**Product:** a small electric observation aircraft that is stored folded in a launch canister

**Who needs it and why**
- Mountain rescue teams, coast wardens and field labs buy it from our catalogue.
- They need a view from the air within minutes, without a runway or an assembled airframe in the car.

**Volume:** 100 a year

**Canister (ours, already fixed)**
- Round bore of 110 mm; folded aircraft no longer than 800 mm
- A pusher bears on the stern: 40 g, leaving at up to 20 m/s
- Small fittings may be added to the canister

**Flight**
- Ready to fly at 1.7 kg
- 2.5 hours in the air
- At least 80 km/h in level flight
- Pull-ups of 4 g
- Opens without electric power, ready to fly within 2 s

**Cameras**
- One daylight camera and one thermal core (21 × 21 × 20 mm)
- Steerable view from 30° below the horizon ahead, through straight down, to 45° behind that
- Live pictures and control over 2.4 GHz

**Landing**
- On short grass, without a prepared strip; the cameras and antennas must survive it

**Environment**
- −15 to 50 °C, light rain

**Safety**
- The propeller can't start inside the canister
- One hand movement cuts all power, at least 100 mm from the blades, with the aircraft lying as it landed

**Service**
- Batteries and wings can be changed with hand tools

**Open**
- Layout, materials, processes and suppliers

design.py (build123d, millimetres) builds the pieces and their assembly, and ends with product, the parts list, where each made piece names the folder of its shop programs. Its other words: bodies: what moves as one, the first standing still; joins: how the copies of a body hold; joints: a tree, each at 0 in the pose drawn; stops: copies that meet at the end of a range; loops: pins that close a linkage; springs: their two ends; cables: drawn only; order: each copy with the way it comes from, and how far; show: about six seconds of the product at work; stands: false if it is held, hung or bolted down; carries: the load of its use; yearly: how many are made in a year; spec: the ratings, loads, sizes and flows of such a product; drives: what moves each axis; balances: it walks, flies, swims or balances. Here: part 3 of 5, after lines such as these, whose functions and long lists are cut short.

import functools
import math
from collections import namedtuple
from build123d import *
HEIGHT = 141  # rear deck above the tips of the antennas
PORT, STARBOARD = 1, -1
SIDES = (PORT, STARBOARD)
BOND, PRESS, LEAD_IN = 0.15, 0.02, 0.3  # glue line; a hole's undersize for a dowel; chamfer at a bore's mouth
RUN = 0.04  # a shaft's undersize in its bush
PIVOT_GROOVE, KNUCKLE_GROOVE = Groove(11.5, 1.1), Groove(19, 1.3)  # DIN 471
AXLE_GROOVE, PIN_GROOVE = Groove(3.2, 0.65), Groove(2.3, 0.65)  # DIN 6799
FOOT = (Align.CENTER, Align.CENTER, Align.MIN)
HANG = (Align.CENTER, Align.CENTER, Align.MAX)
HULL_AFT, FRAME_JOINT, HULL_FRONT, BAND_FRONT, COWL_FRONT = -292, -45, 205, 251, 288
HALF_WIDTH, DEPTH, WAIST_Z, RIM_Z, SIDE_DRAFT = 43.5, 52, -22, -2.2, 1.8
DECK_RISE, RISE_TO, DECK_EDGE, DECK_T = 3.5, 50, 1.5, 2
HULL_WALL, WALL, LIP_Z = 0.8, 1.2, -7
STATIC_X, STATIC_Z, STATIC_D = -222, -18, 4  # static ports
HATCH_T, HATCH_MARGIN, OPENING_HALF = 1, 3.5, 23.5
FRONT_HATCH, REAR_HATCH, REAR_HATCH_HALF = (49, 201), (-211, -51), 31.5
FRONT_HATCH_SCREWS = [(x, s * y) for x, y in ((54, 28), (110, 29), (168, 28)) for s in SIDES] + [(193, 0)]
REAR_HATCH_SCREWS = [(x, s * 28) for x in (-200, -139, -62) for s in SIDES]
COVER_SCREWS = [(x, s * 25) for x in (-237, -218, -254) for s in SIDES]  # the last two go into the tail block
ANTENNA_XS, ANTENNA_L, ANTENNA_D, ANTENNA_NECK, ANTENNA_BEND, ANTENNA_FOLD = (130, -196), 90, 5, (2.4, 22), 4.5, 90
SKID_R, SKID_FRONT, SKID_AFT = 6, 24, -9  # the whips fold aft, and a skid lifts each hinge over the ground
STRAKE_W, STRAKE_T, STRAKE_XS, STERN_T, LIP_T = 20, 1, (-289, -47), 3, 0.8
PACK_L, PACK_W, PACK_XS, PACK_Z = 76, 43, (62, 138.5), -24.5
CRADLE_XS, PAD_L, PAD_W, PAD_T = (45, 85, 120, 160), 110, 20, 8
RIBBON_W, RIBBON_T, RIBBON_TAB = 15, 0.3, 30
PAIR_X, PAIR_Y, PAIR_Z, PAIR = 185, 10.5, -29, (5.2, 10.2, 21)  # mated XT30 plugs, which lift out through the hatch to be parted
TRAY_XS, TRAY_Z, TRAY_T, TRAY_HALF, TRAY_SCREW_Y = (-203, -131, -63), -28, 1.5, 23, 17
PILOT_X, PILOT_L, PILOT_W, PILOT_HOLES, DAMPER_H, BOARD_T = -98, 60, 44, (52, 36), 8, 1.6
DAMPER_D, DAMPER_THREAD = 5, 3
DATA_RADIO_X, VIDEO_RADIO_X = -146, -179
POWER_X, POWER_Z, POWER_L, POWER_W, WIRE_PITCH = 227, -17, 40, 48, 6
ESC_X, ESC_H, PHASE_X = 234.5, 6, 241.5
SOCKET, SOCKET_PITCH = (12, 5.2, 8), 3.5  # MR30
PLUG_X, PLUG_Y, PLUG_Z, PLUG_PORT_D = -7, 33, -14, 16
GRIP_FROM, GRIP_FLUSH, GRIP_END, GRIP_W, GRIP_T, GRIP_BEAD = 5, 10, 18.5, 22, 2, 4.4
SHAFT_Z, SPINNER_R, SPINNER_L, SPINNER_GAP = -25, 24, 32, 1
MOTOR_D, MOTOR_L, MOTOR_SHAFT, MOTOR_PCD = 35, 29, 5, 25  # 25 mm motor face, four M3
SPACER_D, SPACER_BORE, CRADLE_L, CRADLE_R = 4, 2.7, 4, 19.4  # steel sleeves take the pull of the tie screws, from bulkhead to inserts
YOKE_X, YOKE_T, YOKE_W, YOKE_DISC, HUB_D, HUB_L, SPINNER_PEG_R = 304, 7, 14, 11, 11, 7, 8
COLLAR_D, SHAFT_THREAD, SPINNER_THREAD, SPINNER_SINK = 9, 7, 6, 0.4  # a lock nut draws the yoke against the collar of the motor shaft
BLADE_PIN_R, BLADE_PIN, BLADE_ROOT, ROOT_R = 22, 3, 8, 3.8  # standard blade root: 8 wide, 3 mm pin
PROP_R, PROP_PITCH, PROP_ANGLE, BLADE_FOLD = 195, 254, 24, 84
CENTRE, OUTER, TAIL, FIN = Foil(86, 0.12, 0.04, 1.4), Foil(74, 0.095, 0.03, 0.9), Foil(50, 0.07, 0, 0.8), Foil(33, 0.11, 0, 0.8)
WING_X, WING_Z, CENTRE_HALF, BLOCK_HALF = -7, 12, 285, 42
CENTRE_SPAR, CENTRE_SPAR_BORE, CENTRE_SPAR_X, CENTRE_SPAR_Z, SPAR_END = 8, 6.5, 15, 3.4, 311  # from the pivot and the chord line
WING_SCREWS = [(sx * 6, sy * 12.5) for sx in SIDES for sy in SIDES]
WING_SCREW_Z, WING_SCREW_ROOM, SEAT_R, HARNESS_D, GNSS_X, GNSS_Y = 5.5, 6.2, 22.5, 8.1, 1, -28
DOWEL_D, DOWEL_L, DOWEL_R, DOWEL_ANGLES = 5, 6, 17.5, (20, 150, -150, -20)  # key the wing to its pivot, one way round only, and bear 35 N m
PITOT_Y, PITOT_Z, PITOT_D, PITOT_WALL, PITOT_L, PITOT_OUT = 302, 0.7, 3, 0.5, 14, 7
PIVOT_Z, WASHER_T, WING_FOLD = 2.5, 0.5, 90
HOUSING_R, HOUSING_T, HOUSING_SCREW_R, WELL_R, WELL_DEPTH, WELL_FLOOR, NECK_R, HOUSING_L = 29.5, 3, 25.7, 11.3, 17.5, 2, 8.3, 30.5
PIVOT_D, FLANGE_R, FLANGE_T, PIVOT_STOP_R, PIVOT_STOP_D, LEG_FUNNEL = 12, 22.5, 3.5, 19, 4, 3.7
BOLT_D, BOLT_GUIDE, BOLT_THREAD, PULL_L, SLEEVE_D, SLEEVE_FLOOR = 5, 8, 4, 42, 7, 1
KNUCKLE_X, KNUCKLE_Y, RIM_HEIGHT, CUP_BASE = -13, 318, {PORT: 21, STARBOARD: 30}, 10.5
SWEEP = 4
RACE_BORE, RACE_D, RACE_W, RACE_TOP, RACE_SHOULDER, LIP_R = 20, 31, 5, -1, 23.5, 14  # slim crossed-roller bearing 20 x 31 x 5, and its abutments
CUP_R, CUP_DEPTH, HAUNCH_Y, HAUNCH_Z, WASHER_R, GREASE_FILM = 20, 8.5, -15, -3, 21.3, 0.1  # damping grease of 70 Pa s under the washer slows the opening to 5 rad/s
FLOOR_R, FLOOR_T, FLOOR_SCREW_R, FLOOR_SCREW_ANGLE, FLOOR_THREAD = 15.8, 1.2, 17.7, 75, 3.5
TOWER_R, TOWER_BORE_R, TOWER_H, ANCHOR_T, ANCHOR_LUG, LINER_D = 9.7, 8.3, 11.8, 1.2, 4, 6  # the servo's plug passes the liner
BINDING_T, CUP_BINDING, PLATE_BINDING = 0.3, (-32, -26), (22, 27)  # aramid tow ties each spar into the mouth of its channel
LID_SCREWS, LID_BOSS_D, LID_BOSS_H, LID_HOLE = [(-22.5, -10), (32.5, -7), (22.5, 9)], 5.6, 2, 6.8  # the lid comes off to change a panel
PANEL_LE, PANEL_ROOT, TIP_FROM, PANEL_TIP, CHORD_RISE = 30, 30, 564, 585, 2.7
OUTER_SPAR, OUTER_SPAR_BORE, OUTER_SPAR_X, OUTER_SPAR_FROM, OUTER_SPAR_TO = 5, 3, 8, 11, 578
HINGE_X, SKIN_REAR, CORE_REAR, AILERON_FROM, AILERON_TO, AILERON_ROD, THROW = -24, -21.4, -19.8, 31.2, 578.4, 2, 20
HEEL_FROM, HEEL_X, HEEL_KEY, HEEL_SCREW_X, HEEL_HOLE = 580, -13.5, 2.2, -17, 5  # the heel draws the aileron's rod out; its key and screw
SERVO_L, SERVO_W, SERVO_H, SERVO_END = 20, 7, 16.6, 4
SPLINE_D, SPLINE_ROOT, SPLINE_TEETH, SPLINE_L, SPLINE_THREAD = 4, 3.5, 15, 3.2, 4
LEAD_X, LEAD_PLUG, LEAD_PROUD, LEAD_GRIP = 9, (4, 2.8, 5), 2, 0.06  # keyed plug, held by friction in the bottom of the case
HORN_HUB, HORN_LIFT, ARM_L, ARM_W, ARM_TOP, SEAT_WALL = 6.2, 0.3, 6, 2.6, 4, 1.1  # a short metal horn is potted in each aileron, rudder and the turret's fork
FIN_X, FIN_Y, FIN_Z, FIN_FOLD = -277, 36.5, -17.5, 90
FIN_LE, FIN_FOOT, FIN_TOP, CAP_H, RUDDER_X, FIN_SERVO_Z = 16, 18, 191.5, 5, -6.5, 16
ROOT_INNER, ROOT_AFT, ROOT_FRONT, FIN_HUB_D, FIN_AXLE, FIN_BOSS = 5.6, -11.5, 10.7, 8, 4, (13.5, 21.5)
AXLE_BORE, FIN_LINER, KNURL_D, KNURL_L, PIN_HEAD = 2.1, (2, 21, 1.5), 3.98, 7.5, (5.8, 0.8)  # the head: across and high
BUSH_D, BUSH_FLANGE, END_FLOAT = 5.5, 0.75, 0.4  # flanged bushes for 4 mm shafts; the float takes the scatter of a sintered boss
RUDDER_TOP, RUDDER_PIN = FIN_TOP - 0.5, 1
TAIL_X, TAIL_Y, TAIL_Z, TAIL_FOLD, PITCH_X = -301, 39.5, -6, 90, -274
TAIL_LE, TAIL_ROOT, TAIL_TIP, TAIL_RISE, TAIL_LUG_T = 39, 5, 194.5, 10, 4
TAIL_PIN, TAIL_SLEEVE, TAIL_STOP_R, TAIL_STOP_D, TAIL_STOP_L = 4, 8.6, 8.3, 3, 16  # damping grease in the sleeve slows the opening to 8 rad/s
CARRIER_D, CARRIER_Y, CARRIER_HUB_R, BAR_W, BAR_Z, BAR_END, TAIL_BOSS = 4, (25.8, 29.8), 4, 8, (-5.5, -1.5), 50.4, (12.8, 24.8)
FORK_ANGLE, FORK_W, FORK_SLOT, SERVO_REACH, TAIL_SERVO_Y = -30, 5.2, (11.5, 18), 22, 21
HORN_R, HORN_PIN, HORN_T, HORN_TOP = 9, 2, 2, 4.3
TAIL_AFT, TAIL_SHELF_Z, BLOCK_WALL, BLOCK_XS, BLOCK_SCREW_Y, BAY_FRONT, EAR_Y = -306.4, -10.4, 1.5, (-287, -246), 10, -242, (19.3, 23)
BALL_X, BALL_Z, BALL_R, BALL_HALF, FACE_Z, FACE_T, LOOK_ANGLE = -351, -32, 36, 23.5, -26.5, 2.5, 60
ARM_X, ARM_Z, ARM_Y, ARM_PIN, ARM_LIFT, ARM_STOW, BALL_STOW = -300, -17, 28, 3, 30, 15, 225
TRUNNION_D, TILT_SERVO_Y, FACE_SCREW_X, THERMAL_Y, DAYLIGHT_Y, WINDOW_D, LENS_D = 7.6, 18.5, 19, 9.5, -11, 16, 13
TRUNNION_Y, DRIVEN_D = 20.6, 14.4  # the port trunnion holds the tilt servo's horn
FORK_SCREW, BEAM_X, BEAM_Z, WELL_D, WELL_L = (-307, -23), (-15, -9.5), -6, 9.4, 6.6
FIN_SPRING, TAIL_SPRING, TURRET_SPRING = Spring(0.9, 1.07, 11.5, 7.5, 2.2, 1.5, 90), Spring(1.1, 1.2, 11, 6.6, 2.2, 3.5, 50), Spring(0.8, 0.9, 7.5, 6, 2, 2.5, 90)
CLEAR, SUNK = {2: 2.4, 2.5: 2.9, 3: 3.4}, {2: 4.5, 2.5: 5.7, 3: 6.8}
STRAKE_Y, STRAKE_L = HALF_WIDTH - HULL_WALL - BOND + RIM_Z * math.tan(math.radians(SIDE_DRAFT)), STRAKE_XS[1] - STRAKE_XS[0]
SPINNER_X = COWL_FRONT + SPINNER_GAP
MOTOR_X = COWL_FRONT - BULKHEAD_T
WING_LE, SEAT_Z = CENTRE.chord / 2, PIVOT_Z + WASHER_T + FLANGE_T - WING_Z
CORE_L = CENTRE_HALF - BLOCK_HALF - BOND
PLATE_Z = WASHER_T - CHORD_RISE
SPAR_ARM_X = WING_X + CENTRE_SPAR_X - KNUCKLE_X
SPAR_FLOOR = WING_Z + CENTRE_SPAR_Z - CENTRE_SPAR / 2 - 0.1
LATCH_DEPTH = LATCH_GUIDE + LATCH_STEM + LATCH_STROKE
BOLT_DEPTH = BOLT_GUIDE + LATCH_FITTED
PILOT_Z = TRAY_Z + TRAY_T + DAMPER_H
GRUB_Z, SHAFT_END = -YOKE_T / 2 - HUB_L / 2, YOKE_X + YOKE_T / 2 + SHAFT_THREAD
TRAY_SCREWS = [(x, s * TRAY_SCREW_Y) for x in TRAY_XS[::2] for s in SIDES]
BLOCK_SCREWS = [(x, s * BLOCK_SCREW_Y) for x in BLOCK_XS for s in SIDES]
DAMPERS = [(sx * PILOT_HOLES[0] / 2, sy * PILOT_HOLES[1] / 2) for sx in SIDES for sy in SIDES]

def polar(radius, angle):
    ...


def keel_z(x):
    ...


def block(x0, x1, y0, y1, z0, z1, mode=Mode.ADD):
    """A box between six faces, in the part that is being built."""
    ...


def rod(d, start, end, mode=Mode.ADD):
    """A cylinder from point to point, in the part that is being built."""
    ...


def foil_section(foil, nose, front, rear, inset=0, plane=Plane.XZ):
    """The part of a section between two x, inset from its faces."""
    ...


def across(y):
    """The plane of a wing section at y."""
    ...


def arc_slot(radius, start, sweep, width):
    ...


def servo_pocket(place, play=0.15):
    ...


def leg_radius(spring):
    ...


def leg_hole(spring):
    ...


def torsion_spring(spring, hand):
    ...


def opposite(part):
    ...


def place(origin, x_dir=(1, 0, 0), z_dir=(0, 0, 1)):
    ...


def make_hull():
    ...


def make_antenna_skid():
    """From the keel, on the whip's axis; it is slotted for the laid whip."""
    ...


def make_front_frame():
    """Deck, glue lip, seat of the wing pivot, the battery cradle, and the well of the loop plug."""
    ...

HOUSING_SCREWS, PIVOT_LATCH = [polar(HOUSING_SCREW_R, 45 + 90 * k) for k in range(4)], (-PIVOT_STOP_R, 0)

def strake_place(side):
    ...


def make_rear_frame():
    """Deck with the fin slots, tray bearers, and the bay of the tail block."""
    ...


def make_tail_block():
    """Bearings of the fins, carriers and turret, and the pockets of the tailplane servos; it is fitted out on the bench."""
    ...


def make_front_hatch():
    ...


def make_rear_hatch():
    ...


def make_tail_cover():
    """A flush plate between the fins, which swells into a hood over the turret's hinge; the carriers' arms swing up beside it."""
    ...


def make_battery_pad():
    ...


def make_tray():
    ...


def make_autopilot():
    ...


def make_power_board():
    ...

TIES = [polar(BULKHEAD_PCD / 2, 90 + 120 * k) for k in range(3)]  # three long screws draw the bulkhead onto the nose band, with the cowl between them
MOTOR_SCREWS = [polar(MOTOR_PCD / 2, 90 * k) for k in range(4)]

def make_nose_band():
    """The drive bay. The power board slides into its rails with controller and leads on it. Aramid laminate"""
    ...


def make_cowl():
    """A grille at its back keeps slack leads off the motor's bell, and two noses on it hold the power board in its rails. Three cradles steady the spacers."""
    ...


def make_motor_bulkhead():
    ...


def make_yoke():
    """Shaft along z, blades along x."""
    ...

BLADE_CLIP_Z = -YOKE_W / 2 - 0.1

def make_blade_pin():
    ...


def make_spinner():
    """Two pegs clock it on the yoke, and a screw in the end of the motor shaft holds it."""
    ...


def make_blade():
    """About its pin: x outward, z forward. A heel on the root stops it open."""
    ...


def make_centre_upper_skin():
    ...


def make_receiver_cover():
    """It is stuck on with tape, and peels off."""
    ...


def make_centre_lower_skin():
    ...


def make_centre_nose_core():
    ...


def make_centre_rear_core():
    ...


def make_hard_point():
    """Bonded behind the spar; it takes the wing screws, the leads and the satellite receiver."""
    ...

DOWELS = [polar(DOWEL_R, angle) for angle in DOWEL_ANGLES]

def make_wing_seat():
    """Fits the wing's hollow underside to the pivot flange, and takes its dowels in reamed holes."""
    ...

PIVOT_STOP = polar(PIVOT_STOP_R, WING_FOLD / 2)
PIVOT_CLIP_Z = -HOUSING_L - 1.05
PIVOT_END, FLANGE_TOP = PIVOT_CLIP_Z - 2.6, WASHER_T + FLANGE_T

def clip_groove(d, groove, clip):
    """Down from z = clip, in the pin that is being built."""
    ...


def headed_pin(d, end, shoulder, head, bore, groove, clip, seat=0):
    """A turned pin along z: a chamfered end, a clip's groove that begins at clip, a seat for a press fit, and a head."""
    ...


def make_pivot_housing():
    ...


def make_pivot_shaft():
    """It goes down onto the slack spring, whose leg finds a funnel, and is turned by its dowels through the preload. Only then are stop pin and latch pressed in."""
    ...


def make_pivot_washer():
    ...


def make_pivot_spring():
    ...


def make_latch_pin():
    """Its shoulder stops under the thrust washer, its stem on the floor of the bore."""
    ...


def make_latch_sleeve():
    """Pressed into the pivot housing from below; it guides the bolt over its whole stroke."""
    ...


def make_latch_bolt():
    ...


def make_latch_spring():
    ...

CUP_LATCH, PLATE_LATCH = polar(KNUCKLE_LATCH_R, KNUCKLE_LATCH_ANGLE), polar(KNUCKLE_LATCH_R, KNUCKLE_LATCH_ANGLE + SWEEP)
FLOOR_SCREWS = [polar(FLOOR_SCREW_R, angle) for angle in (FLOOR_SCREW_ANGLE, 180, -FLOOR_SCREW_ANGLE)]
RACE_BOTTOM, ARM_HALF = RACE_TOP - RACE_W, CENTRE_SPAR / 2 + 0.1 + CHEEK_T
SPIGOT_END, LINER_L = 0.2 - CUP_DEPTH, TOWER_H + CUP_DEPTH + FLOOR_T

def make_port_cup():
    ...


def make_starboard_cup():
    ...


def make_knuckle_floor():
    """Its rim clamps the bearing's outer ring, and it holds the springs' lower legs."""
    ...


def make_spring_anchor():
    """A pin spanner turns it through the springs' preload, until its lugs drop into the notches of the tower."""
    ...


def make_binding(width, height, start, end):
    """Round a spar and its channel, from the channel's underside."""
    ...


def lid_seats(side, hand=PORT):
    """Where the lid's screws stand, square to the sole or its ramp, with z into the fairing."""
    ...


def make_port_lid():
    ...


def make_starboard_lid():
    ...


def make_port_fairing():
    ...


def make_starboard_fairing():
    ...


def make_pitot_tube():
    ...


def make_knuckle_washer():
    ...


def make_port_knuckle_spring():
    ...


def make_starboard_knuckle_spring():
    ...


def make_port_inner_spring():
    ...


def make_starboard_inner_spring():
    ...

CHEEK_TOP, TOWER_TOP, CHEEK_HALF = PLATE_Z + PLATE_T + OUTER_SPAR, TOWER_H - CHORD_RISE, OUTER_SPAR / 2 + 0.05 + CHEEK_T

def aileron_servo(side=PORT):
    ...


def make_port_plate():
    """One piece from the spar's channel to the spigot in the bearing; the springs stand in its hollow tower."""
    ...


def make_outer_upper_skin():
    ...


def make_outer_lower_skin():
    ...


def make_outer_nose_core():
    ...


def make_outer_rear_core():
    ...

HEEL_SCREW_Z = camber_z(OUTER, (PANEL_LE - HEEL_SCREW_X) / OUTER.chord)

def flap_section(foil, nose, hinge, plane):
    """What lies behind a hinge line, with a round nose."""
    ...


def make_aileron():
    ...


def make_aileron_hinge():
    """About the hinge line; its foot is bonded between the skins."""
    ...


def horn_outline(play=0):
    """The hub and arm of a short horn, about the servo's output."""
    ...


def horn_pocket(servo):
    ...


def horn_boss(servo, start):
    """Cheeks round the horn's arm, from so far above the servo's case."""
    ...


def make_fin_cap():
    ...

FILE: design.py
def make_rudder():
    """The fin's cap keeps its horn on the spline."""
    servo, foot, top, tail = Pos(RUDDER_X, 0, FIN_SERVO_Z), FIN_SERVO_Z + ARM_TOP + 0.1, RUDDER_TOP, FIN_LE - FIN.chord
    with BuildPart() as rudder:
        extrude(flap_section(FIN, FIN_LE, RUDDER_X, Plane.XY.offset(foot)), amount=top - foot, dir=(0, 0, 1))
        with BuildSketch(Plane.XZ):  # clears the tailplane
            Polygon((tail - 1, foot - 1), (RUDDER_X - 4, foot - 1), (RUDDER_X - 4, foot + 9), (RUDDER_X - 5, foot + 13), (tail - 1, foot + 18), align=None)
        extrude(amount=5, both=True, mode=Mode.SUBTRACT)
        add(horn_boss(servo, ARM_TOP - HORN_T))
        add(horn_pocket(servo), mode=Mode.SUBTRACT)
        rod(RUDDER_PIN - PRESS, (RUDDER_X, 0, top), (RUDDER_X, 0, top - 3), Mode.SUBTRACT)
    return rudder.part


FIN_AXLE_CLIP = -(FIN_BOSS[1] - FIN_BOSS[0] + 2 * BUSH_FLANGE + END_FLOAT)
FIN_AXLE_END = FIN_AXLE_CLIP - 1.7


def make_fin_axle():
    """From the face of the fin's hub, into which its knurled end is pressed before the fin goes on the tail block."""
    with BuildPart() as axle:
        rod(FIN_AXLE - RUN, (0, 0, FIN_AXLE_END), (0, 0, 0))
        rod(KNURL_D, (0, 0, 0), (0, 0, KNURL_L))
        chamfer(axle.edges().group_by(Axis.Z)[0] + axle.edges().group_by(Axis.Z)[-1], LEAD_IN)
        clip_groove(FIN_AXLE, AXLE_GROOVE, FIN_AXLE_CLIP)
        Hole(AXLE_BORE / 2)
    return axle.part


def make_port_fin_spring():
    return torsion_spring(FIN_SPRING, 1)


def make_starboard_fin_spring():
    return torsion_spring(FIN_SPRING, -1)


# ---------------------------------------------------------------- tailplane halves about their fold pins, carriers about the pitch axis
LUG_Z, BAR_X, BAR_T, CARRIER_T = TAIL_RISE - TAIL_LUG_T / 2, TAIL_X - PITCH_X, BAR_Z[1] - BAR_Z[0], CARRIER_Y[1] - CARRIER_Y[0]

TAIL_SERVO_AT, HORN_ANGLE = polar(SERVO_REACH, FORK_ANGLE), FORK_ANGLE + 180
CARRIER_CLIP_Y = CARRIER_Y[0] - (TAIL_BOSS[1] - TAIL_BOSS[0] + 2 * BUSH_FLANGE + END_FLOAT)
TAIL_CLIP_Z = LUG_Z + TAIL_LUG_T + 0.2
CARRIER_SHAFT_END, TAIL_PIN_END = CARRIER_CLIP_Y - 1.7, TAIL_CLIP_Z + 1.7


def bar_outline():
    with BuildSketch() as outline:
        with Locations((BAR_X, sum(BAR_Z) / 2)):
            Rectangle(BAR_W, BAR_T)
    return outline.sketch


def carrier_outline():
    """Seen from the side: the arm back to the bar, and the fork that the horn's pin drives."""
    aft, front = BAR_X - BAR_W / 2, BAR_X + BAR_W / 2
    with BuildSketch() as outline:
        Circle(CARRIER_HUB_R)
        Polygon((0, 3), (front + 3, 2), (aft, BAR_Z[1]), (aft, BAR_Z[0]), (front + 1, BAR_Z[0]), (front / 2, -3), (0, -3), align=None)
        with Locations(Rot(0, 0, FORK_ANGLE)):
            Rectangle(FORK_SLOT[1], FORK_W, align=(Align.MIN, Align.CENTER))
    return outline.sketch


def fork_slot_outline():
    with BuildSketch() as slot:
        SlotCenterPoint(polar(FORK_SLOT[1] - 2, FORK_ANGLE), polar(FORK_SLOT[0], FORK_ANGLE), HORN_PIN + RUN)
    return slot.sketch


@functools.cache
def make_port_carrier():
    """A crank from the pitch axis back round the fin to the fold pin."""
    with BuildPart() as carrier:
        extrude(across(CARRIER_Y[1]) * carrier_outline(), amount=CARRIER_T)
        extrude(across(BAR_END) * bar_outline(), amount=BAR_END - CARRIER_Y[1])
        extrude(across(CARRIER_Y[1]) * fork_slot_outline(), amount=CARRIER_T, mode=Mode.SUBTRACT)
        rod(CARRIER_D - PRESS, (0, CARRIER_Y[0], 0), (0, CARRIER_Y[1], 0), Mode.SUBTRACT)
        for y, d in BAR_HOLES:
            rod(d, (BAR_X, y, BAR_Z[0]), (BAR_X, y, BAR_Z[1]), Mode.SUBTRACT)
    return carrier.part


BAR_HOLES = [(TAIL_Y, TAIL_PIN - PRESS), (TAIL_Y + TAIL_STOP_R, TAIL_STOP_D - PRESS), (TAIL_Y - leg_radius(TAIL_SPRING), leg_hole(TAIL_SPRING))]
TAIL_LEG = polar(leg_radius(TAIL_SPRING), -90 - 360 * TAIL_SPRING.turns)


def make_starboard_carrier():
    return opposite(make_port_carrier())


def make_carrier_shaft():
    return headed_pin(CARRIER_D, CARRIER_SHAFT_END, CARRIER_Y[1], None, 0, AXLE_GROOVE, CARRIER_CLIP_Y, CARRIER_T)


@functools.cache
def make_port_tailplane():
    """A long reamed sleeve holds it on its fold pin, with less than 0.2 degrees of play each way."""
    with BuildPart() as half:
        section = foil_section(TAIL, TAIL_LE, TAIL_LE, TAIL_LE - TAIL.chord, plane=across(TAIL_ROOT))
        extrude(section.moved(Pos(0, 0, TAIL_RISE)), amount=TAIL_TIP - TAIL_ROOT, dir=(0, 1, 0))
        with BuildSketch(Plane.XY.offset(LUG_Z)):
            with Locations((-1.8, 2)):
                Circle(9.2)
            Polygon((-10.5, 4), (5, 4), (6.5, TAIL_ROOT + 0.5), (22, TAIL_ROOT + 0.5), (22, 10), (-4, 18), (-10.5, 12), align=None)
        extrude(amount=TAIL_LUG_T)
        rod(TAIL_SLEEVE, (0, 0, LUG_Z), (0, 0, BAR_Z[1] + 0.1))
        Hole(TAIL_PIN / 2)
        with Locations(TAIL_LEG):
            Hole(leg_hole(TAIL_SPRING) / 2)
        extrude(arc_slot(TAIL_STOP_R, 91, TAIL_FOLD - 2, TAIL_STOP_D + 0.3).moved(Pos(0, 0, LUG_Z)), amount=2.8, dir=(0, 0, 1), mode=Mode.SUBTRACT)
    return half.part


def make_starboard_tailplane():
    return opposite(make_port_tailplane())


def make_tail_pin():
    """Pressed up through the carrier's bar; its head points to +z."""
    return headed_pin(TAIL_PIN, -TAIL_PIN_END, -BAR_Z[0], PIN_HEAD, 0, AXLE_GROOVE, -TAIL_CLIP_Z, BAR_T)


def make_port_tail_spring():
    return torsion_spring(TAIL_SPRING, -1)


def make_starboard_tail_spring():
    return torsion_spring(TAIL_SPRING, 1)


# ---------------------------------------------------------------- camera turret
BALL_AT = Vector(BALL_X - ARM_X, 0, BALL_Z - ARM_Z)
HUB_Y = EAR_Y[0] - 0.3
FORK_SPLINE = Pos(BALL_AT) * Rot(0, -LOOK_ANGLE, 0) * place((0, TILT_SERVO_Y, 0), (0, 0, 1), (0, 1, 0))


def ball(radius, centre=(0, 0, 0)):
    with BuildPart() as sphere:
        with Locations(centre):
            Sphere(radius, rotation=(90, 0, 0))
    return sphere.part


def fork_half():
    """About its hinge pin. The roof of the hub rocks between two stops under the tail block."""
    roof, inner = TAIL_SHELF_Z - ARM_Z, BALL_HALF + 0.4
    slope = Vector(polar(roof, 90 + ARM_LIFT)) + Vector(polar(8, 180 + ARM_LIFT))
    screw = (FORK_SCREW[0] - ARM_X, FORK_SCREW[1] - ARM_Z)
    with BuildPart() as half:
        add(ball(BALL_R, BALL_AT))
        split(bisect_by=across(inner), keep=Keep.BOTTOM)
        with BuildSketch(across(ARM_Y)):
            Polygon((slope.X, slope.Y), (-32, -2), (-28, -16), (BEAM_X[1], BEAM_Z), align=None)
        extrude(amount=ARM_Y - inner)
        add(ball(BALL_R - WALL, BALL_AT), mode=Mode.SUBTRACT)
        with BuildSketch(across(ARM_Y)):  # a beam behind the tail block's ears
            Polygon((slope.X, slope.Y), (BEAM_X[0], 0), (BEAM_X[0], BEAM_Z), (BEAM_X[1], BEAM_Z), align=None)
        extrude(amount=ARM_Y)
        with BuildSketch(across(HUB_Y)):
            Circle(roof - 0.05)
            with Locations(screw):
                Circle(3.4)
            Polygon((5, 0), (5, roof), (0, roof), polar(roof, 90 + ARM_LIFT), (slope.X, slope.Y), (BEAM_X[1] - 1, BEAM_Z), (0, -4), align=None)
        extrude(amount=HUB_Y)
        rod(TRUNNION_D, BALL_AT + (0, TRUNNION_Y, 0), BALL_AT + (0, BALL_R - WALL / 2, 0))
        rod(ARM_PIN + 0.2, (0, 0, 0), (0, HUB_Y, 0), Mode.SUBTRACT)
        block(-12, 8, 0, 4, 2.6, 9, Mode.SUBTRACT)  # way of the lead
    return half.part, screw


def make_port_fork():
    half, (x, z) = fork_half()
    floor = EAR_Y[0] - WELL_L
    with BuildPart() as fork:
        add(half)
        rod(DRIVEN_D, BALL_AT + (0, TRUNNION_Y, 0), BALL_AT + (0, BALL_HALF + 1.5, 0))
        add(horn_pocket(FORK_SPLINE), mode=Mode.SUBTRACT)
        rod(3.8, BALL_AT, BALL_AT + (0, BALL_R, 0), Mode.SUBTRACT)  # the horn's screw
        rod(WELL_D, (0, floor, 0), (0, HUB_Y, 0), Mode.SUBTRACT)
        rod(leg_hole(TURRET_SPRING), (-leg_radius(TURRET_SPRING), floor - 3.5, 0), (-leg_radius(TURRET_SPRING), floor, 0), Mode.SUBTRACT)
        rod(1.7, (x, 0, z), (x, 8, z), Mode.SUBTRACT)
    return fork.part


def make_starboard_fork():
    half, (x, z) = fork_half()
    with BuildPart() as fork:
        add(half)
        rod(4.6, BALL_AT, BALL_AT + (0, 31, 0), Mode.SUBTRACT)  # the lead leaves through the trunnion
        block(BALL_AT.X, BALL_AT.X + 5, BALL_HALF + 1, 31, BALL_AT.Z - 1.6, BALL_AT.Z + 1.6, Mode.SUBTRACT)
        with BuildSketch(across(ARM_Y - 1.2)):
            SlotCenterPoint((-23, -5.2), (-13, -1.5), 3.4)
        extrude(amount=4, mode=Mode.SUBTRACT)
        rod(2.5, (x, 0, z), (x, ARM_Y, z), Mode.SUBTRACT)
        rod(4.8, (x, 3, z), (x, ARM_Y + 1, z), Mode.SUBTRACT)
        mirror(about=Plane.XZ, mode=Mode.REPLACE)
    return fork.part


TURRET_CLIP_Y = EAR_Y[1] + 0.2
TURRET_PIN_END = TURRET_CLIP_Y + 1.6


def make_turret_pin():
    """Along z; a clip at each end."""
    with BuildPart() as pin:
        Cylinder(ARM_PIN / 2, 2 * TURRET_PIN_END)
        for s in SIDES:
            groove = (0, 0, s * TURRET_CLIP_Y), (0, 0, s * (TURRET_CLIP_Y + PIN_GROOVE.width))
            rod(ARM_PIN, *groove, Mode.SUBTRACT)
            rod(PIN_GROOVE.d, *groove)
    return pin.part


def make_turret_spring():
    return torsion_spring(TURRET_SPRING, -1)


def ball_slice(radius, half, low, high):
    with BuildPart() as piece:
        add(ball(radius))
        block(-50, 50, -half, half, low, high, Mode.INTERSECT)
    return piece.part


def make_turret_ball():
    """Looks along -z; the tilt servo stands in its cradle."""
    mouth = FACE_Z + FACE_T
    with BuildPart() as room:
        add(ball_slice(BALL_R - WALL, BALL_HALF - 1.5, mouth - 1, 50))
        block(-SERVO_W / 2 - 1.2, SERVO_W / 2 + 1.2, TILT_SERVO_Y - SERVO_H - 1.2, 30, 4.4, SERVO_L - SERVO_END + 1.3, Mode.SUBTRACT)
        for s in SIDES:
            block(s * (FACE_SCREW_X - 3), s * 40, -3, 3, mouth - 1, mouth + 6, Mode.SUBTRACT)
    with BuildPart() as drum:
        add(ball_slice(BALL_R, BALL_HALF, mouth, 50))
        add(room.part, mode=Mode.SUBTRACT)
        add(servo_pocket(place((0, TILT_SERVO_Y, 0), (0, 0, 1), (0, 1, 0)), 0.1), mode=Mode.SUBTRACT)
        block(-LEAD_PLUG[1] / 2 - 0.4, LEAD_PLUG[1] / 2 + 0.4, 0, TILT_SERVO_Y, 0, LEAD_X + LEAD_PLUG[0] / 2 + 0.4, Mode.SUBTRACT)  # the servo's plug
        rod(TRUNNION_D + 0.25, (0, -BALL_R, 0), (0, 0, 0), Mode.SUBTRACT)
        rod(DRIVEN_D + 0.25, (0, TILT_SERVO_Y + 0.1, 0), (0, BALL_R, 0), Mode.SUBTRACT)
        for s in SIDES:
            rod(3, (s * FACE_SCREW_X, 0, mouth), (s * FACE_SCREW_X, 0, mouth + 7), Mode.SUBTRACT)
    return drum.part


def make_turret_face():
    with BuildPart() as face:
        add(ball_slice(BALL_R, BALL_HALF, FACE_Z, FACE_Z + FACE_T))
        for y in (THERMAL_Y, DAYLIGHT_Y):
            rod(LENS_D + 3, (0, y, FACE_Z + 1), (0, y, FACE_Z + 7))
            rod(LENS_D + 0.1, (0, y, FACE_Z), (0, y, FACE_Z + 7), Mode.SUBTRACT)
            rod(WINDOW_D + 0.2, (0, y, FACE_Z), (0, y, FACE_Z + 1), Mode.SUBTRACT)
        with Locations(*[place((s * FACE_SCREW_X, 0, FACE_Z), z_dir=(0, 0, -1)) for s in SIDES]):
            CounterSinkHole(CLEAR[2] / 2, SUNK[2] / 2, counter_sink_angle=90)
    return face.part


# ---------------------------------------------------------------- bought units
def make_motor_base():
    with BuildPart() as base:
        Cylinder(MOTOR_D / 2 - 1, 4, align=HANG)
        Cylinder(6, MOTOR_L - 4, align=HANG)
        Hole(MOTOR_SHAFT / 2 + 0.05)
        with Locations(*MOTOR_SCREWS):
            Hole(1.5)
        with PolarLocations(MOTOR_PCD / 2, 4, 45):
            Hole(3.2)
    return base.part


def make_motor_windings():
    with BuildPart() as windings:
        with BuildSketch(Plane.XY.offset(-6)):
            Circle(14.5)
            Circle(6, mode=Mode.SUBTRACT)
            with PolarLocations(12, 12):
                Rectangle(7, 1.2, mode=Mode.SUBTRACT)
        extrude(amount=10.5 - MOTOR_L)
    return windings.part


def make_motor_bell():
    end, grub = SHAFT_END - MOTOR_X, YOKE_X + GRUB_Z - MOTOR_X
    with BuildPart() as bell:
        rod(MOTOR_D, (0, 0, -5), (0, 0, -MOTOR_L))
        chamfer(bell.edges().group_by(Axis.Z)[0], 1.5)
        rod(29.6, (0, 0, -5), (0, 0, 3 - MOTOR_L), Mode.SUBTRACT)
        with PolarLocations(10, 6):
            Hole(3.2)
        rod(MOTOR_SHAFT - 0.01, (0, 0, 1 - MOTOR_L), (0, 0, end))
        rod(COLLAR_D, (0, 0, 0.3), (0, 0, grub - HUB_L / 2))
        rod(2, (0, 0, end), (0, 0, end - SPINNER_THREAD), Mode.SUBTRACT)
        block(2, 3, -3, 3, grub - 2.5, grub + 2.5, Mode.SUBTRACT)  # flat for the set screw
    return bell.part


def make_servo_plug(less=0):
    """Where it stands in the servo's case; a cut corner is its key."""
    length, width, height = LEAD_PLUG
    with BuildPart() as plug:
        with Locations((LEAD_X, 0, -SERVO_H - LEAD_PROUD)):
            Box(length, width - less, height, align=FOOT)
        chamfer(plug.edges().filter_by(Axis.Z).group_by(Axis.X)[0].sort_by(Axis.Y)[0], 0.8)
    return plug.part


def make_servo_case():
    with BuildPart() as case:
        block(-SERVO_END, SERVO_L - SERVO_END, -SERVO_W / 2, SERVO_W / 2, -SERVO_H, 0)
        fillet(case.edges().filter_by(Axis.Z), 1)
        rod(SPLINE_D + 0.1, (0, 0, 0), (0, 0, -3), Mode.SUBTRACT)
        add(make_servo_plug(LEAD_GRIP), mode=Mode.SUBTRACT)
    return case.part


def spline():
    """The teeth of a servo's output, from the top of its case."""
    flanks = ((SPLINE_D, -0.1), (SPLINE_D, 0.1), (SPLINE_ROOT, 0.4), (SPLINE_ROOT, 0.6))
    with BuildPart() as teeth:
        with BuildSketch():
            Polygon(*[polar(d / 2, 360 * (k + share) / SPLINE_TEETH) for k in range(SPLINE_TEETH) for d, share in flanks], align=None)
        extrude(amount=SPLINE_L)
    return teeth.part


def make_servo_output():
    with BuildPart() as output:
        add(spline())
        rod(SPLINE_D, (0, 0, -2.95), (0, 0, 0))
        rod(1.6, (0, 0, SPLINE_L), (0, 0, SPLINE_L - SPLINE_THREAD), Mode.SUBTRACT)
    return output.part


def make_servo_horn():
    with BuildPart() as horn:
        with BuildSketch(Plane.XY.offset(HORN_TOP)):
            Circle(HORN_HUB / 2)
            SlotCenterPoint((HORN_R / 2, 0), (HORN_R, 0), HORN_PIN + 2.4)
        extrude(amount=-HORN_T)
        rod(HORN_HUB, (0, 0, HORN_LIFT), (0, 0, HORN_TOP))
        add(spline(), mode=Mode.SUBTRACT)
        Hole(0.9)
        with Locations((HORN_R, 0)):
            Hole((HORN_PIN - PRESS) / 2)
    return horn.part


def make_short_horn():
    with BuildPart() as horn:
        extrude(horn_outline().moved(Pos(0, 0, ARM_TOP)), amount=HORN_T, dir=(0, 0, -1))
        rod(HORN_HUB, (0, 0, HORN_LIFT), (0, 0, ARM_TOP))
        add(spline(), mode=Mode.SUBTRACT)
        Hole(0.9)
    return horn.part


def make_inner_ring():
    with BuildPart() as ring:
        Cylinder(RACE_BORE / 2 + 2.35, RACE_W, align=FOOT)
        Hole(RACE_BORE / 2)
    return ring.part


def make_outer_ring():
    """With the rollers and their seals."""
    with BuildPart() as ring:
        Cylinder(RACE_D / 2, RACE_W, align=FOOT)
        Hole(RACE_D / 2 - 2)
        rod(RACE_D - 1, (0, 0, 0.3), (0, 0, RACE_W - 0.3))
        Hole(RACE_BORE / 2 + 2.38)
    return ring.part


def make_battery_pack():
    """Four 21700 cells in a sleeve; a ribbon round them ends in a tab to lift the pack by."""
    with BuildPart() as pack:
        with BuildSketch(Plane.YZ):
            with GridLocations(PACK_W / 2, PACK_W / 2, 2, 2):
                Circle(PACK_W / 4 - 0.01)
            Rectangle(PACK_W - 9, PACK_W - 9)
        extrude(amount=PACK_L / 2 - 2.5, both=True)
        for s in SIDES:
            with BuildSketch(Plane.YZ.offset(s * (PACK_L / 2 - 1.25))):
                RectangleRounded(PACK_W, PACK_W, PACK_W / 4)
            extrude(amount=1.25, both=True)
        with BuildSketch(Plane.YZ):
            RectangleRounded(PACK_W, PACK_W, PACK_W / 4)
            RectangleRounded(PACK_W - 2 * RIBBON_T, PACK_W - 2 * RIBBON_T, PACK_W / 4 - RIBBON_T, mode=Mode.SUBTRACT)
        extrude(amount=RIBBON_W / 2, both=True)
        block(0, RIBBON_TAB, -RIBBON_W / 2, RIBBON_W / 2, PACK_W / 2 - 0.1, PACK_W / 2 + RIBBON_T - 0.1)
    return pack.part


def make_pack_plugs():
    with BuildPart() as pair:
        with BuildSketch():
            RectangleRounded(*PAIR[:2], 1)
        extrude(amount=PAIR[2])
    return pair.part


def module(length, width, height, can=4):
    """A small electronic unit: a board under a shield."""
    with BuildPart() as unit:
        with BuildSketch():
            RectangleRounded(length, width, 1)
        extrude(amount=1.4)
        with BuildSketch():
            RectangleRounded(length - can, width - can, 1)
        extrude(amount=height)
    return unit.part


def make_motor_controller():
    """With the socket for the motor's plug on its cover."""
    with BuildPart() as controller:
        add(module(24, 22, ESC_H, 2))
        with Locations((PHASE_X - ESC_X, 0, ESC_H)):
            Box(SOCKET[1], SOCKET[0], SOCKET[2] / 2, align=FOOT)
    return controller.part


def make_data_radio():
    return module(26, 34, 6)


def make_video_radio():
    with BuildPart() as radio:
        add(module(32, 32, 6, 2))
        with GridLocations(0, 4, 1, 7):
            Box(28, 1.4, 11, align=FOOT)
    return radio.part


def make_satellite_receiver():
    return module(16, 16, 5, 3)


def make_airspeed_sensor():
    with BuildPart() as sensor:
        block(-11, 0, -5, 5, -2.3, 2.3)
        rod(2, (0, 0, 0), (-3, 0, 0), Mode.SUBTRACT)
    return sensor.part


def camera(width, depth):
    """From the front of the lens."""
    with BuildPart() as unit:
        Cylinder(LENS_D / 2, 8, align=FOOT)
        with BuildSketch(Plane.XY.offset(6)):
            RectangleRounded(width, width, 2)
        extrude(amount=depth - 6)
        rod(LENS_D - 4, (0, 0, 0), (0, 0, 1), Mode.SUBTRACT)
    return unit.part


def make_thermal_camera():
    return camera(21, 20.2)


def make_daylight_camera():
    return camera(19, 19)


def disc(d, height, bore=0):
    with BuildPart() as round_piece:
        Cylinder(d / 2, height, align=FOOT)
        if bore:
            Hole(bore / 2)
    return round_piece.part


def make_damper():
    with BuildPart() as damper:
        Cylinder(DAMPER_D / 2, DAMPER_H, align=FOOT)
        for start, end in DAMPER_HOLES:
            rod(2, start, end, Mode.SUBTRACT)
    return damper.part


DAMPER_HOLES = [((0, 0, 0), (0, 0, DAMPER_THREAD)), ((0, 0, DAMPER_H), (0, 0, DAMPER_H - DAMPER_THREAD))]


def make_antenna_base():
    """The whip's sprung knuckle, slotted so that it lies aft along the belly in the canister and in a landing; the flange is bonded inside the keel."""
    r, neck = ANTENNA_D / 2, ANTENNA_NECK[0] / 2
    with BuildPart() as base:
        with BuildSketch(Plane.XZ):
            Polygon((0, 1.6), (0, -ANTENNA_BEND - 2), (r - 0.7, -ANTENNA_BEND - 2), (r, -ANTENNA_BEND - 1), (r, 0), (4.5, 0.3), (4.5, 1.6), align=None)
        revolve(axis=Axis.Z)
        block(-r, neck, -neck - RUN, neck + RUN, -ANTENNA_L, neck - ANTENNA_BEND, Mode.SUBTRACT)
    return base.part


def make_antenna():
    r, neck, length = ANTENNA_D / 2, ANTENNA_NECK[0] / 2, ANTENNA_NECK[1]
    with BuildPart() as antenna:
        with BuildSketch(Plane.XZ):
            Polygon((0, -ANTENNA_BEND), (0, -ANTENNA_L), (1, -ANTENNA_L), (1, -60), (r, -50), (r, -length - 4), (neck, -length), (neck, -ANTENNA_BEND), align=None)
        revolve(axis=Axis.Z)
        with Locations((0, 0, -ANTENNA_BEND)):
            Sphere(neck - RUN)
    return antenna.part


def make_safety_socket():
    """From its mouth; three leads join it to the power board."""
    with BuildPart() as socket:
        Box(*SOCKET, align=HANG)
        with GridLocations(SOCKET_PITCH, 0, 3, 1):
            Hole(1, 5)
    return socket.part


def make_safety_plug():
    """A loop of wire joins its first two poles."""
    with BuildPart() as plug:
        Box(*SOCKET, align=FOOT)
        with GridLocations(SOCKET_PITCH, 0, 3, 1):
            Cylinder(1, 4.8, align=HANG)
    return plug.part


def make_plug_grip():
    """Potted on the loop plug. Its root closes the hull's port, and finger and thumb pinch its blade behind a bead."""
    with BuildPart() as grip:
        with BuildSketch(Plane.YZ):
            with Locations((0, GRIP_FLUSH + 0.4)):
                Rectangle(GRIP_T, GRIP_END - GRIP_FLUSH - 2, align=(Align.CENTER, Align.MIN))
            with Locations((0, GRIP_END - GRIP_BEAD / 3)):
                Ellipse(GRIP_BEAD / 2, GRIP_BEAD / 3)
        extrude(amount=GRIP_W / 2, both=True)
        rod(PLUG_PORT_D - 0.6, (0, 0, GRIP_FROM), (0, 0, GRIP_FLUSH + 0.4))
        chamfer(grip.edges().group_by(Axis.Z)[0], LEAD_IN)
        Box(SOCKET[0] + 0.3, SOCKET[1] + 0.3, SOCKET[2] + 0.1, align=FOOT, mode=Mode.SUBTRACT)
    return grip.part


def make_strake():
    """From the middle of its top edge; the static port passes through it."""
    with BuildPart() as strake:
        Box(STRAKE_L, STRAKE_T, STRAKE_W, align=HANG)
        with Locations(place((STATIC_X - sum(STRAKE_XS) / 2, 0, STATIC_Z - RIM_Z), z_dir=(0, 1, 0))):
            Hole(STATIC_D / 2)
    return strake.part


def square_tube(size, bore, length):
    with BuildPart() as tube:
        with BuildSketch(Plane.XZ):
            RectangleRounded(size, size, 0.3)
            Circle(bore / 2, mode=Mode.SUBTRACT)
        extrude(amount=length / 2, both=True)
    return tube.part


# ---------------------------------------------------------------- standard parts
def make_screw(kind, d, length):
    """Countersunk, button, pan, cap or set screw; the shank points to -z."""
    head, high = {"sunk": (2.24 * d, 0), "button": (1.9 * d, 0.55 * d), "pan": (1.95 * d, 0.8 * d), "cap": (1.8 * d, d), "set": (0, 0)}[kind]
    with BuildPart() as screw:
        Cylinder(d / 2, length, align=HANG)
        chamfer(screw.edges().group_by(Axis.Z)[0], d / 10)
        if kind == "sunk":
            Cone(d / 2, head / 2, (head - d) / 2, align=HANG)
        elif high:
            Cylinder(head / 2, high, align=FOOT)
            fillet(screw.edges().group_by(Axis.Z)[-1], high * (0.1 if kind == "cap" else 0.65))
        with BuildSketch(Plane.XY.offset(high)):
            if kind == "pan":
                Rectangle(d, d / 4)
                Rectangle(d / 4, d)
            else:
                RegularPolygon(d * (0.25 if kind == "set" else 0.32), 6, major_radius=False)
        extrude(amount=-d * 0.4, mode=Mode.SUBTRACT)
    return screw.part


def make_stud(d, length):
    with BuildPart() as stud:
        Cylinder(d / 2, length, align=HANG)
        chamfer(stud.edges().group_by(Axis.Z)[0], d / 10)
    return stud.part


def make_insert(d, length=4):
    with BuildPart() as insert:
        Cylinder((d + 1) / 2, length, align=HANG)
        Hole(d / 2)
    return insert.part


def make_lock_nut(d, flats, height, overall):
    with BuildPart() as nut:
        with BuildSketch():
            RegularPolygon(flats / 2, 6, major_radius=False)
        extrude(amount=height)
        Cylinder(flats / 2 - 0.3, overall, align=FOOT)
        Hole(d / 2)
    return nut.part


def make_dowel(d, length):
    with BuildPart() as dowel:
        Cylinder(d / 2, length, align=FOOT)
        chamfer(dowel.edges().filter_by(GeomType.CIRCLE), d / 10)
    return dowel.part


def make_bush(bore, outside, length, flange, thickness):
    with BuildPart() as bush:
        Cylinder(outside / 2, length - thickness, align=HANG)
        chamfer(bush.edges().group_by(Axis.Z)[0], 0.3)
        Cylinder(flange / 2, thickness, align=FOOT)
        Hole(bore / 2)
    return bush.part


def make_e_clip(groove, outside, thickness):
    with BuildPart() as clip:
        with BuildSketch():
            Circle(outside / 2)
            Circle(groove / 2, mode=Mode.SUBTRACT)
            Rectangle(outside, groove * 0.85, align=(Align.MIN, Align.CENTER), mode=Mode.SUBTRACT)
        extrude(amount=thickness)
    return clip.part


def make_circlip(groove, beam, thickness):
    with BuildPart() as clip:
        with BuildSketch():
            with Locations((-beam / 4, 0)):
                Circle(groove / 2 + beam * 0.75)
            with Locations(*[(groove / 2 + 1.3, s * 1.9) for s in SIDES]):
                Circle(1.5)
                Circle(0.6, mode=Mode.SUBTRACT)
            Circle(groove / 2, mode=Mode.SUBTRACT)
            Rectangle(groove, 1, align=(Align.MIN, Align.CENTER), mode=Mode.SUBTRACT)
        extrude(amount=thickness)
    return clip.part


# ---------------------------------------------------------------- where the links stand
BODY = Pos(0, 0, HEIGHT)
FORWARD, DOWN = (1, 0, 0), (0, 0, -1)
NOSE = lambda x: BODY * place((x, 0, SHAFT_Z), (0, 1, 0), FORWARD)
PROP = lambda x: NOSE(x) * Rot(0, 0, PROP_ANGLE)
BLADE = {s: PROP(YOKE_X) * Rot(0, 0, 90 - 90 * s) * Pos(BLADE_PIN_R, 0, 0) for s in SIDES}
PIVOT = BODY * Pos(WING_X, 0, PIVOT_Z)
WING = BODY * Pos(WING_X, 0, WING_Z)
CUP = {s: BODY * Pos(KNUCKLE_X, s * KNUCKLE_Y, RIM_HEIGHT[s]) for s in SIDES}
KNUCKLE = {s: CUP[s] * Rot(0, 0, -s * SWEEP) for s in SIDES}
PANEL = {s: KNUCKLE[s] * Pos(0, 0, CHORD_RISE) for s in SIDES}
FIN_ROOT = {s: BODY * Pos(FIN_X, s * FIN_Y, FIN_Z) for s in SIDES}
TAIL_ROOTS = {s: BODY * Pos(TAIL_X, s * TAIL_Y, TAIL_Z) for s in SIDES}
CARRIER = BODY * Pos(PITCH_X, 0, TAIL_Z)
TAIL_SERVO = {s: CARRIER * place((TAIL_SERVO_AT[0], s * TAIL_SERVO_Y, TAIL_SERVO_AT[1]), DOWN, (0, s, 0)) for s in SIDES}
HORN = {s: TAIL_SERVO[s] * Rot(0, 0, -s * (HORN_ANGLE + 90)) for s in SIDES}
ANTENNAS = [BODY * Pos(x, 0, keel_z(x) + HULL_WALL + 0.2) for x in ANTENNA_XS]
SKIDS = [BODY * Pos(x, 0, keel_z(x)) * Rot(0, math.degrees(math.atan2(keel_z(x) - keel_z(x + SKID_FRONT / 2), SKID_FRONT / 2)), 0) for x in ANTENNA_XS]
FORK = BODY * Pos(ARM_X, 0, ARM_Z)
TURRET = FORK * Pos(BALL_AT) * Rot(0, -LOOK_ANGLE, 0)
SERVOS = [*[PANEL[s] * aileron_servo(s) for s in SIDES], *[FIN_ROOT[s] * Pos(RUDDER_X, 0, FIN_SERVO_Z) for s in SIDES]]
TILT_SERVO = FORK * FORK_SPLINE
LATCHES = [PIVOT * Pos(*PIVOT_LATCH, 0), *[CUP[s] * Pos(CUP_LATCH[0], s * CUP_LATCH[1], 0) for s in SIDES]]
DECK_SCREWS = [BODY * Pos(x, y, DECK_RISE) for x, y in FRONT_HATCH_SCREWS] + [BODY * Pos(x, y, 0) for x, y in REAR_HATCH_SCREWS + COVER_SCREWS]
FLIP = Rot(180, 0, 0)
flat = lambda side, thickness: Pos() if side == PORT else Pos(0, 0, thickness) * FLIP  # a flat piece, turned over for starboard
outboard = lambda x, y, z, s, x_dir=(1, 0, 0): BODY * place((x, s * y, z), x_dir, (0, s, 0))
PIVOT_COIL, TURRET_COIL = PIVOT * Pos(0, 0, -WELL_DEPTH), FORK * place((0, EAR_Y[0], 0), (-1, 0, 0), (0, -1, 0))
KNUCKLE_COIL = {s: CUP[s] * Pos(0, 0, -CUP_DEPTH) * Rot(0, 0, 180) for s in SIDES}
INNER_COIL = {s: CUP[s] * Pos(0, 0, -CUP_DEPTH) for s in SIDES}
FIN_COIL = {s: outboard(FIN_X, FIN_BOSS[1], FIN_Z, s, DOWN) for s in SIDES}
LOOP_PLUG = outboard(PLUG_X, PLUG_Y, PLUG_Z, PORT)
HEELS = {s: PANEL[s] * place((HEEL_SCREW_X, s * HEEL_FROM, HEEL_SCREW_Z), z_dir=(0, s, 0)) for s in SIDES}
LID_SEATS = {s: [WING * seat * FLIP for seat in lid_seats(s, s)] for s in SIDES}
TAIL_COIL = {s: TAIL_ROOTS[s] * Pos(0, 0, BAR_Z[1]) * Rot(0, 0, -s * 90) for s in SIDES}
POWER, PILOT = BODY * Pos(POWER_X, 0, POWER_Z), BODY * Pos(PILOT_X, 0, PILOT_Z + BOARD_T)
LATCH_FLOORS = [at * Pos(0, 0, -depth) for at, depth in zip(LATCHES, (BOLT_DEPTH, LATCH_DEPTH, LATCH_DEPTH))]

if __name__ == "__main__":
    servo_case, servo_output, latch_pin, latch_spring = make_servo_case(), make_servo_output(), make_latch_pin(), make_latch_spring()
    pan_screw, short_screw, tapping_screw, insert = make_screw("pan", 2, 5), make_screw("pan", 2, 4), make_screw("pan", 2.2, 6.5), make_insert(2)
    blade, pack, antenna, antenna_base, rear_core = make_blade(), make_battery_pack(), make_antenna(), make_antenna_base(), make_centre_rear_core()
    washer, floor, blade_pin, pin_clip = make_knuckle_washer(), make_knuckle_floor(), make_blade_pin(), make_e_clip(2.3, 6, 0.6)
    upper_skin, lower_skin, nose_core, outer_core = make_outer_upper_skin(), make_outer_lower_skin(), make_outer_nose_core(), make_outer_rear_core()
    aileron, hinge, spar = make_aileron(), make_aileron_hinge(), square_tube(OUTER_SPAR, OUTER_SPAR_BORE, OUTER_SPAR_TO - OUTER_SPAR_FROM)
    rudder, cap, axle, shaft, tail_pin = make_rudder(), make_fin_cap(), make_fin_axle(), make_carrier_shaft(), make_tail_pin()
    bush, axle_clip, horn = make_bush(4, BUSH_D, 4, 9.5, BUSH_FLANGE), make_e_clip(3.2, 7, 0.6), make_servo_horn()
    cup_binding = make_binding(2 * ARM_HALF, SPAR_FLOOR + CENTRE_SPAR + 0.1 - CUP_BASE, *CUP_BINDING)
    plate_binding = make_binding(2 * CHEEK_HALF, CHEEK_TOP - PLATE_Z, *PLATE_BINDING)
    servo_plug, short_horn, strake, skid, sunk_screw = make_servo_plug(), make_short_horn(), make_strake(), make_antenna_skid(), make_screw("sunk", 2, 6)

    panel_middle, aileron_middle = (PANEL_ROOT + TIP_FROM - BOND) / 2, (AILERON_FROM + AILERON_TO) / 2
    assembly = Compound(children=[
        BODY * make_hull(),  # Hull-1
        *[BODY * strake_place(s) * strake for s in SIDES],  # Strake
        BODY * make_front_frame(),  # Front frame-1
        BODY * make_rear_frame(),  # Rear frame-1
        BODY * make_tail_block(),  # Tail block-1
        BODY * Pos(0, 0, DECK_RISE - HATCH_T) * make_front_hatch(),  # Front hatch-1
        BODY * Pos(0, 0, -HATCH_T) * make_rear_hatch(),  # Rear hatch-1
        BODY * make_tail_cover(),  # Tail cover-1
        *[at * pan_screw for at in DECK_SCREWS],  # Hatch screw
        *[at * Pos(0, 0, -HATCH_T) * insert for at in DECK_SCREWS],  # Insert M2
        *[BODY * Pos(x, y, TAIL_SHELF_Z + BLOCK_WALL) * pan_screw for x, y in BLOCK_SCREWS],  # Block screw
        *[BODY * Pos(x, y, TAIL_SHELF_Z) * insert for x, y in BLOCK_SCREWS],  # Block insert
        *[at * antenna_base for at in ANTENNAS],  # Antenna base
        *[at * antenna for at in ANTENNAS],  # Antenna
        *[at * skid for at in SKIDS],  # Antenna skid
        *[BODY * Pos(x, 0, PACK_Z) * pack for x in PACK_XS],  # Battery pack
        *[BODY * Pos(PAIR_X, s * PAIR_Y, PAIR_Z) * make_pack_plugs() for s in SIDES],  # Pack plugs
        BODY * Pos(sum(FRONT_HATCH) / 2 - 5, 0, DECK_RISE - HATCH_T - PAD_T) * make_battery_pad(),  # Battery pad-1
        BODY * Pos(0, 0, TRAY_Z) * make_tray(),  # Tray-1
        *[BODY * Pos(x, y, TRAY_Z + TRAY_T) * tapping_screw for x, y in TRAY_SCREWS],  # Tapping screw
        BODY * Pos(PILOT_X, 0, PILOT_Z) * make_autopilot(),  # Autopilot-1
        *[BODY * Pos(PILOT_X + x, y, TRAY_Z + TRAY_T) * make_damper() for x, y in DAMPERS],  # Damper
        *[BODY * Pos(PILOT_X + x, y, TRAY_Z) * FLIP * short_screw for x, y in DAMPERS],  # Board screw
        *[BODY * Pos(PILOT_X + x, y, PILOT_Z + BOARD_T) * short_screw for x, y in DAMPERS],  # Board screw
        BODY * Pos(DATA_RADIO_X, 0, TRAY_Z + TRAY_T) * make_data_radio(),  # Data radio-1
        BODY * Pos(VIDEO_RADIO_X, 0, TRAY_Z + TRAY_T) * make_video_radio(),  # Video radio-1
        BODY * make_nose_band(),  # Nose band-1
        POWER * make_power_board(),  # Power board-1
        BODY * Pos(ESC_X, 0, POWER_Z) * FLIP * make_motor_controller(),  # Motor controller-1
        LOOP_PLUG * make_safety_socket(),  # Safety socket-1
        LOOP_PLUG * make_safety_plug(),  # Safety plug-1
        LOOP_PLUG * make_plug_grip(),  # Plug grip-1
        BODY * make_cowl(),  # Cowl-1
        NOSE(MOTOR_X) * make_motor_bulkhead(),  # Motor bulkhead-1
        *[NOSE(COWL_FRONT) * Pos(x, y, 0) * make_screw("cap", 2.5, 40) for x, y in TIES],  # Tie screw
        *[NOSE(BAND_FRONT) * Pos(x, y, 0) * disc(SPACER_D, MOTOR_X - BAND_FRONT, SPACER_BORE) for x, y in TIES],  # Tie spacer
        NOSE(MOTOR_X) * make_motor_base(),  # Motor base-1
        NOSE(MOTOR_X) * make_motor_windings(),  # Motor windings-1
        PROP(MOTOR_X) * make_motor_bell(),  # Motor bell-1
        *[NOSE(COWL_FRONT) * Pos(x, y, 0) * make_screw("sunk", 3, 6) for x, y in MOTOR_SCREWS],  # Motor screw
        PROP(YOKE_X) * make_yoke(),  # Yoke-1
        PROP(YOKE_X) * Pos(5, 0, GRUB_Z) * Rot(0, 90, 0) * make_screw("set", 3, 3),  # Set screw-1
        PROP(SPINNER_X) * make_spinner(),  # Spinner-1
        PROP(SPINNER_X + SPINNER_L - SPINNER_SINK) * make_screw("sunk", 2, 10),  # Spinner screw-1
        PROP(YOKE_X + YOKE_T / 2) * make_lock_nut(MOTOR_SHAFT, 8, 4.7, 6.2),  # Propeller nut-1
        *[BLADE[s] * blade for s in SIDES],  # Blade
        *[BLADE[s] * Rot(-90, 0, 0) * blade_pin for s in SIDES],  # Blade pin
        *[BLADE[s] * place((0, BLADE_CLIP_Z - 0.63, 0), DOWN, (0, 1, 0)) * pin_clip for s in SIDES],  # Blade clip
        PIVOT * make_pivot_housing(),  # Pivot housing-1
        *[PIVOT * Pos(x, y, 0) * make_screw("sunk", 2.5, 8) for x, y in HOUSING_SCREWS],  # Housing screw
        *[PIVOT * Pos(x, y, -HOUSING_T) * make_insert(2.5) for x, y in HOUSING_SCREWS],  # Insert M2.5
        *[NOSE(BAND_FRONT) * Pos(x, y, 0) * make_insert(2.5) for x, y in TIES],  # Insert M2.5
        PIVOT * Pos(0, 0, -HOUSING_L) * FLIP * make_bush(12, 14, 15, 20, 1),  # Pivot bush-1
        PIVOT_COIL * make_pivot_spring(),  # Pivot spring-1
        PIVOT * make_pivot_washer(),  # Pivot washer-1
        PIVOT * make_pivot_shaft(),  # Pivot shaft-1
        PIVOT * Pos(0, 0, WASHER_T + FLANGE_T - 39) * disc(8, 39, 7),  # Pivot liner-1
        PIVOT * Pos(*PIVOT_STOP, WASHER_T + FLANGE_T - 6) * make_dowel(PIVOT_STOP_D, 6),  # Pivot stop pin-1
        *[PIVOT * Pos(x, y, FLANGE_TOP - DOWEL_L / 2) * make_dowel(DOWEL_D, DOWEL_L) for x, y in DOWELS],  # Wing dowel
        PIVOT * Pos(0, 0, PIVOT_CLIP_Z - 1.05) * make_circlip(11.5, 1.8, 1),  # Pivot circlip-1
        LATCHES[0] * make_latch_sleeve(),  # Latch sleeve-1
        LATCHES[0] * make_latch_bolt(),  # Latch bolt-1
        LATCHES[0] * Pos(0, 0, BOLT_THREAD - BOLT_GUIDE) * make_stud(2, PULL_L),  # Pull rod-1
        LATCHES[0] * Pos(0, 0, BOLT_THREAD - BOLT_GUIDE - PULL_L + 2.6) * FLIP * make_lock_nut(2, 4, 1.6, 2.2),  # Pull nut-1
        *[at * latch_pin for at in LATCHES[1:]],  # Latch pin
        *[at * latch_spring for at in LATCH_FLOORS],  # Latch spring
        WING * make_wing_seat(),  # Wing seat-1
        WING * make_centre_lower_skin(),  # Centre lower skin-1
        WING * make_centre_upper_skin(),  # Centre upper skin-1
        WING * make_centre_nose_core(),  # Centre nose core-1
        *[WING * Pos(0, s * (BLOCK_HALF + CORE_L / 2 + BOND / 2), 0) * rear_core for s in SIDES],  # Centre rear core
        WING * Pos(CENTRE_SPAR_X, 0, CENTRE_SPAR_Z) * square_tube(CENTRE_SPAR, CENTRE_SPAR_BORE, 2 * SPAR_END),  # Centre spar-1
        WING * make_hard_point(),  # Hard point-1
        WING * Pos(GNSS_X, GNSS_Y, 0.6) * make_satellite_receiver(),  # Satellite receiver-1
        WING * make_receiver_cover(),  # Receiver cover-1
        *[WING * Pos(x, y, WING_SCREW_Z) * make_screw("button", 3, 14) for x, y in WING_SCREWS],  # Wing screw
        CUP[PORT] * make_port_cup(),  # Port cup-1
        CUP[STARBOARD] * make_starboard_cup(),  # Starboard cup-1
        WING * make_port_fairing(),  # Port fairing-1
        WING * make_starboard_fairing(),  # Starboard fairing-1
        WING * make_port_lid(),  # Port lid-1
        WING * make_starboard_lid(),  # Starboard lid-1
        *[seat * sunk_screw for s in SIDES for seat in LID_SEATS[s]],  # Lid screw
        *[seat * Pos(0, 0, -LID_BOSS_H) * insert for s in SIDES for seat in LID_SEATS[s]],  # Lid insert
        WING * place((WING_LE + PITOT_OUT - PITOT_L, PITOT_Y, PITOT_Z), (0, 1, 0), FORWARD) * make_pitot_tube(),  # Pitot tube-1
        WING * Pos(WING_LE + PITOT_OUT - PITOT_L, PITOT_Y, PITOT_Z) * make_airspeed_sensor(),  # Airspeed sensor-1
        *[CUP[s] * Pos(SPAR_ARM_X, s * sum(CUP_BINDING) / 2, CUP_BASE - RIM_HEIGHT[s]) * cup_binding for s in SIDES],  # Centre binding
        *[CUP[s] * Pos(0, 0, RACE_BOTTOM) * make_outer_ring() for s in SIDES],  # Knuckle outer ring
        *[KNUCKLE[s] * Pos(0, 0, RACE_BOTTOM) * make_inner_ring() for s in SIDES],  # Knuckle inner ring
        *[CUP[s] * Pos(0, 0, -CUP_DEPTH) * floor for s in SIDES],  # Knuckle floor
        *[CUP[s] * Pos(x, y, -CUP_DEPTH - FLOOR_T) * FLIP * short_screw for s in SIDES for x, y in FLOOR_SCREWS],  # Floor screw
        KNUCKLE_COIL[PORT] * make_port_knuckle_spring(),  # Port knuckle spring-1
        KNUCKLE_COIL[STARBOARD] * make_starboard_knuckle_spring(),  # Starboard knuckle spring-1
        INNER_COIL[PORT] * make_port_inner_spring(),  # Port inner spring-1
        INNER_COIL[STARBOARD] * make_starboard_inner_spring(),  # Starboard inner spring-1
        *[KNUCKLE[s] * flat(s, WASHER_T) * washer for s in SIDES],  # Knuckle washer
        *[CUP[s] * Pos(0, 0, TOWER_H - ANCHOR_T) * make_spring_anchor() for s in SIDES],  # Spring anchor
        *[KNUCKLE[s] * Pos(0, 0, TOWER_H - LINER_L) * disc(LINER_D, LINER_L, LINER_D - 1) for s in SIDES],  # Knuckle liner
        *[KNUCKLE[s] * Pos(0, 0, RACE_BOTTOM - 1.2) * make_circlip(KNUCKLE_GROOVE.d, 2.6, 1.2) for s in SIDES],  # Knuckle circlip
        PANEL[PORT] * make_port_plate(),  # Port plate-1
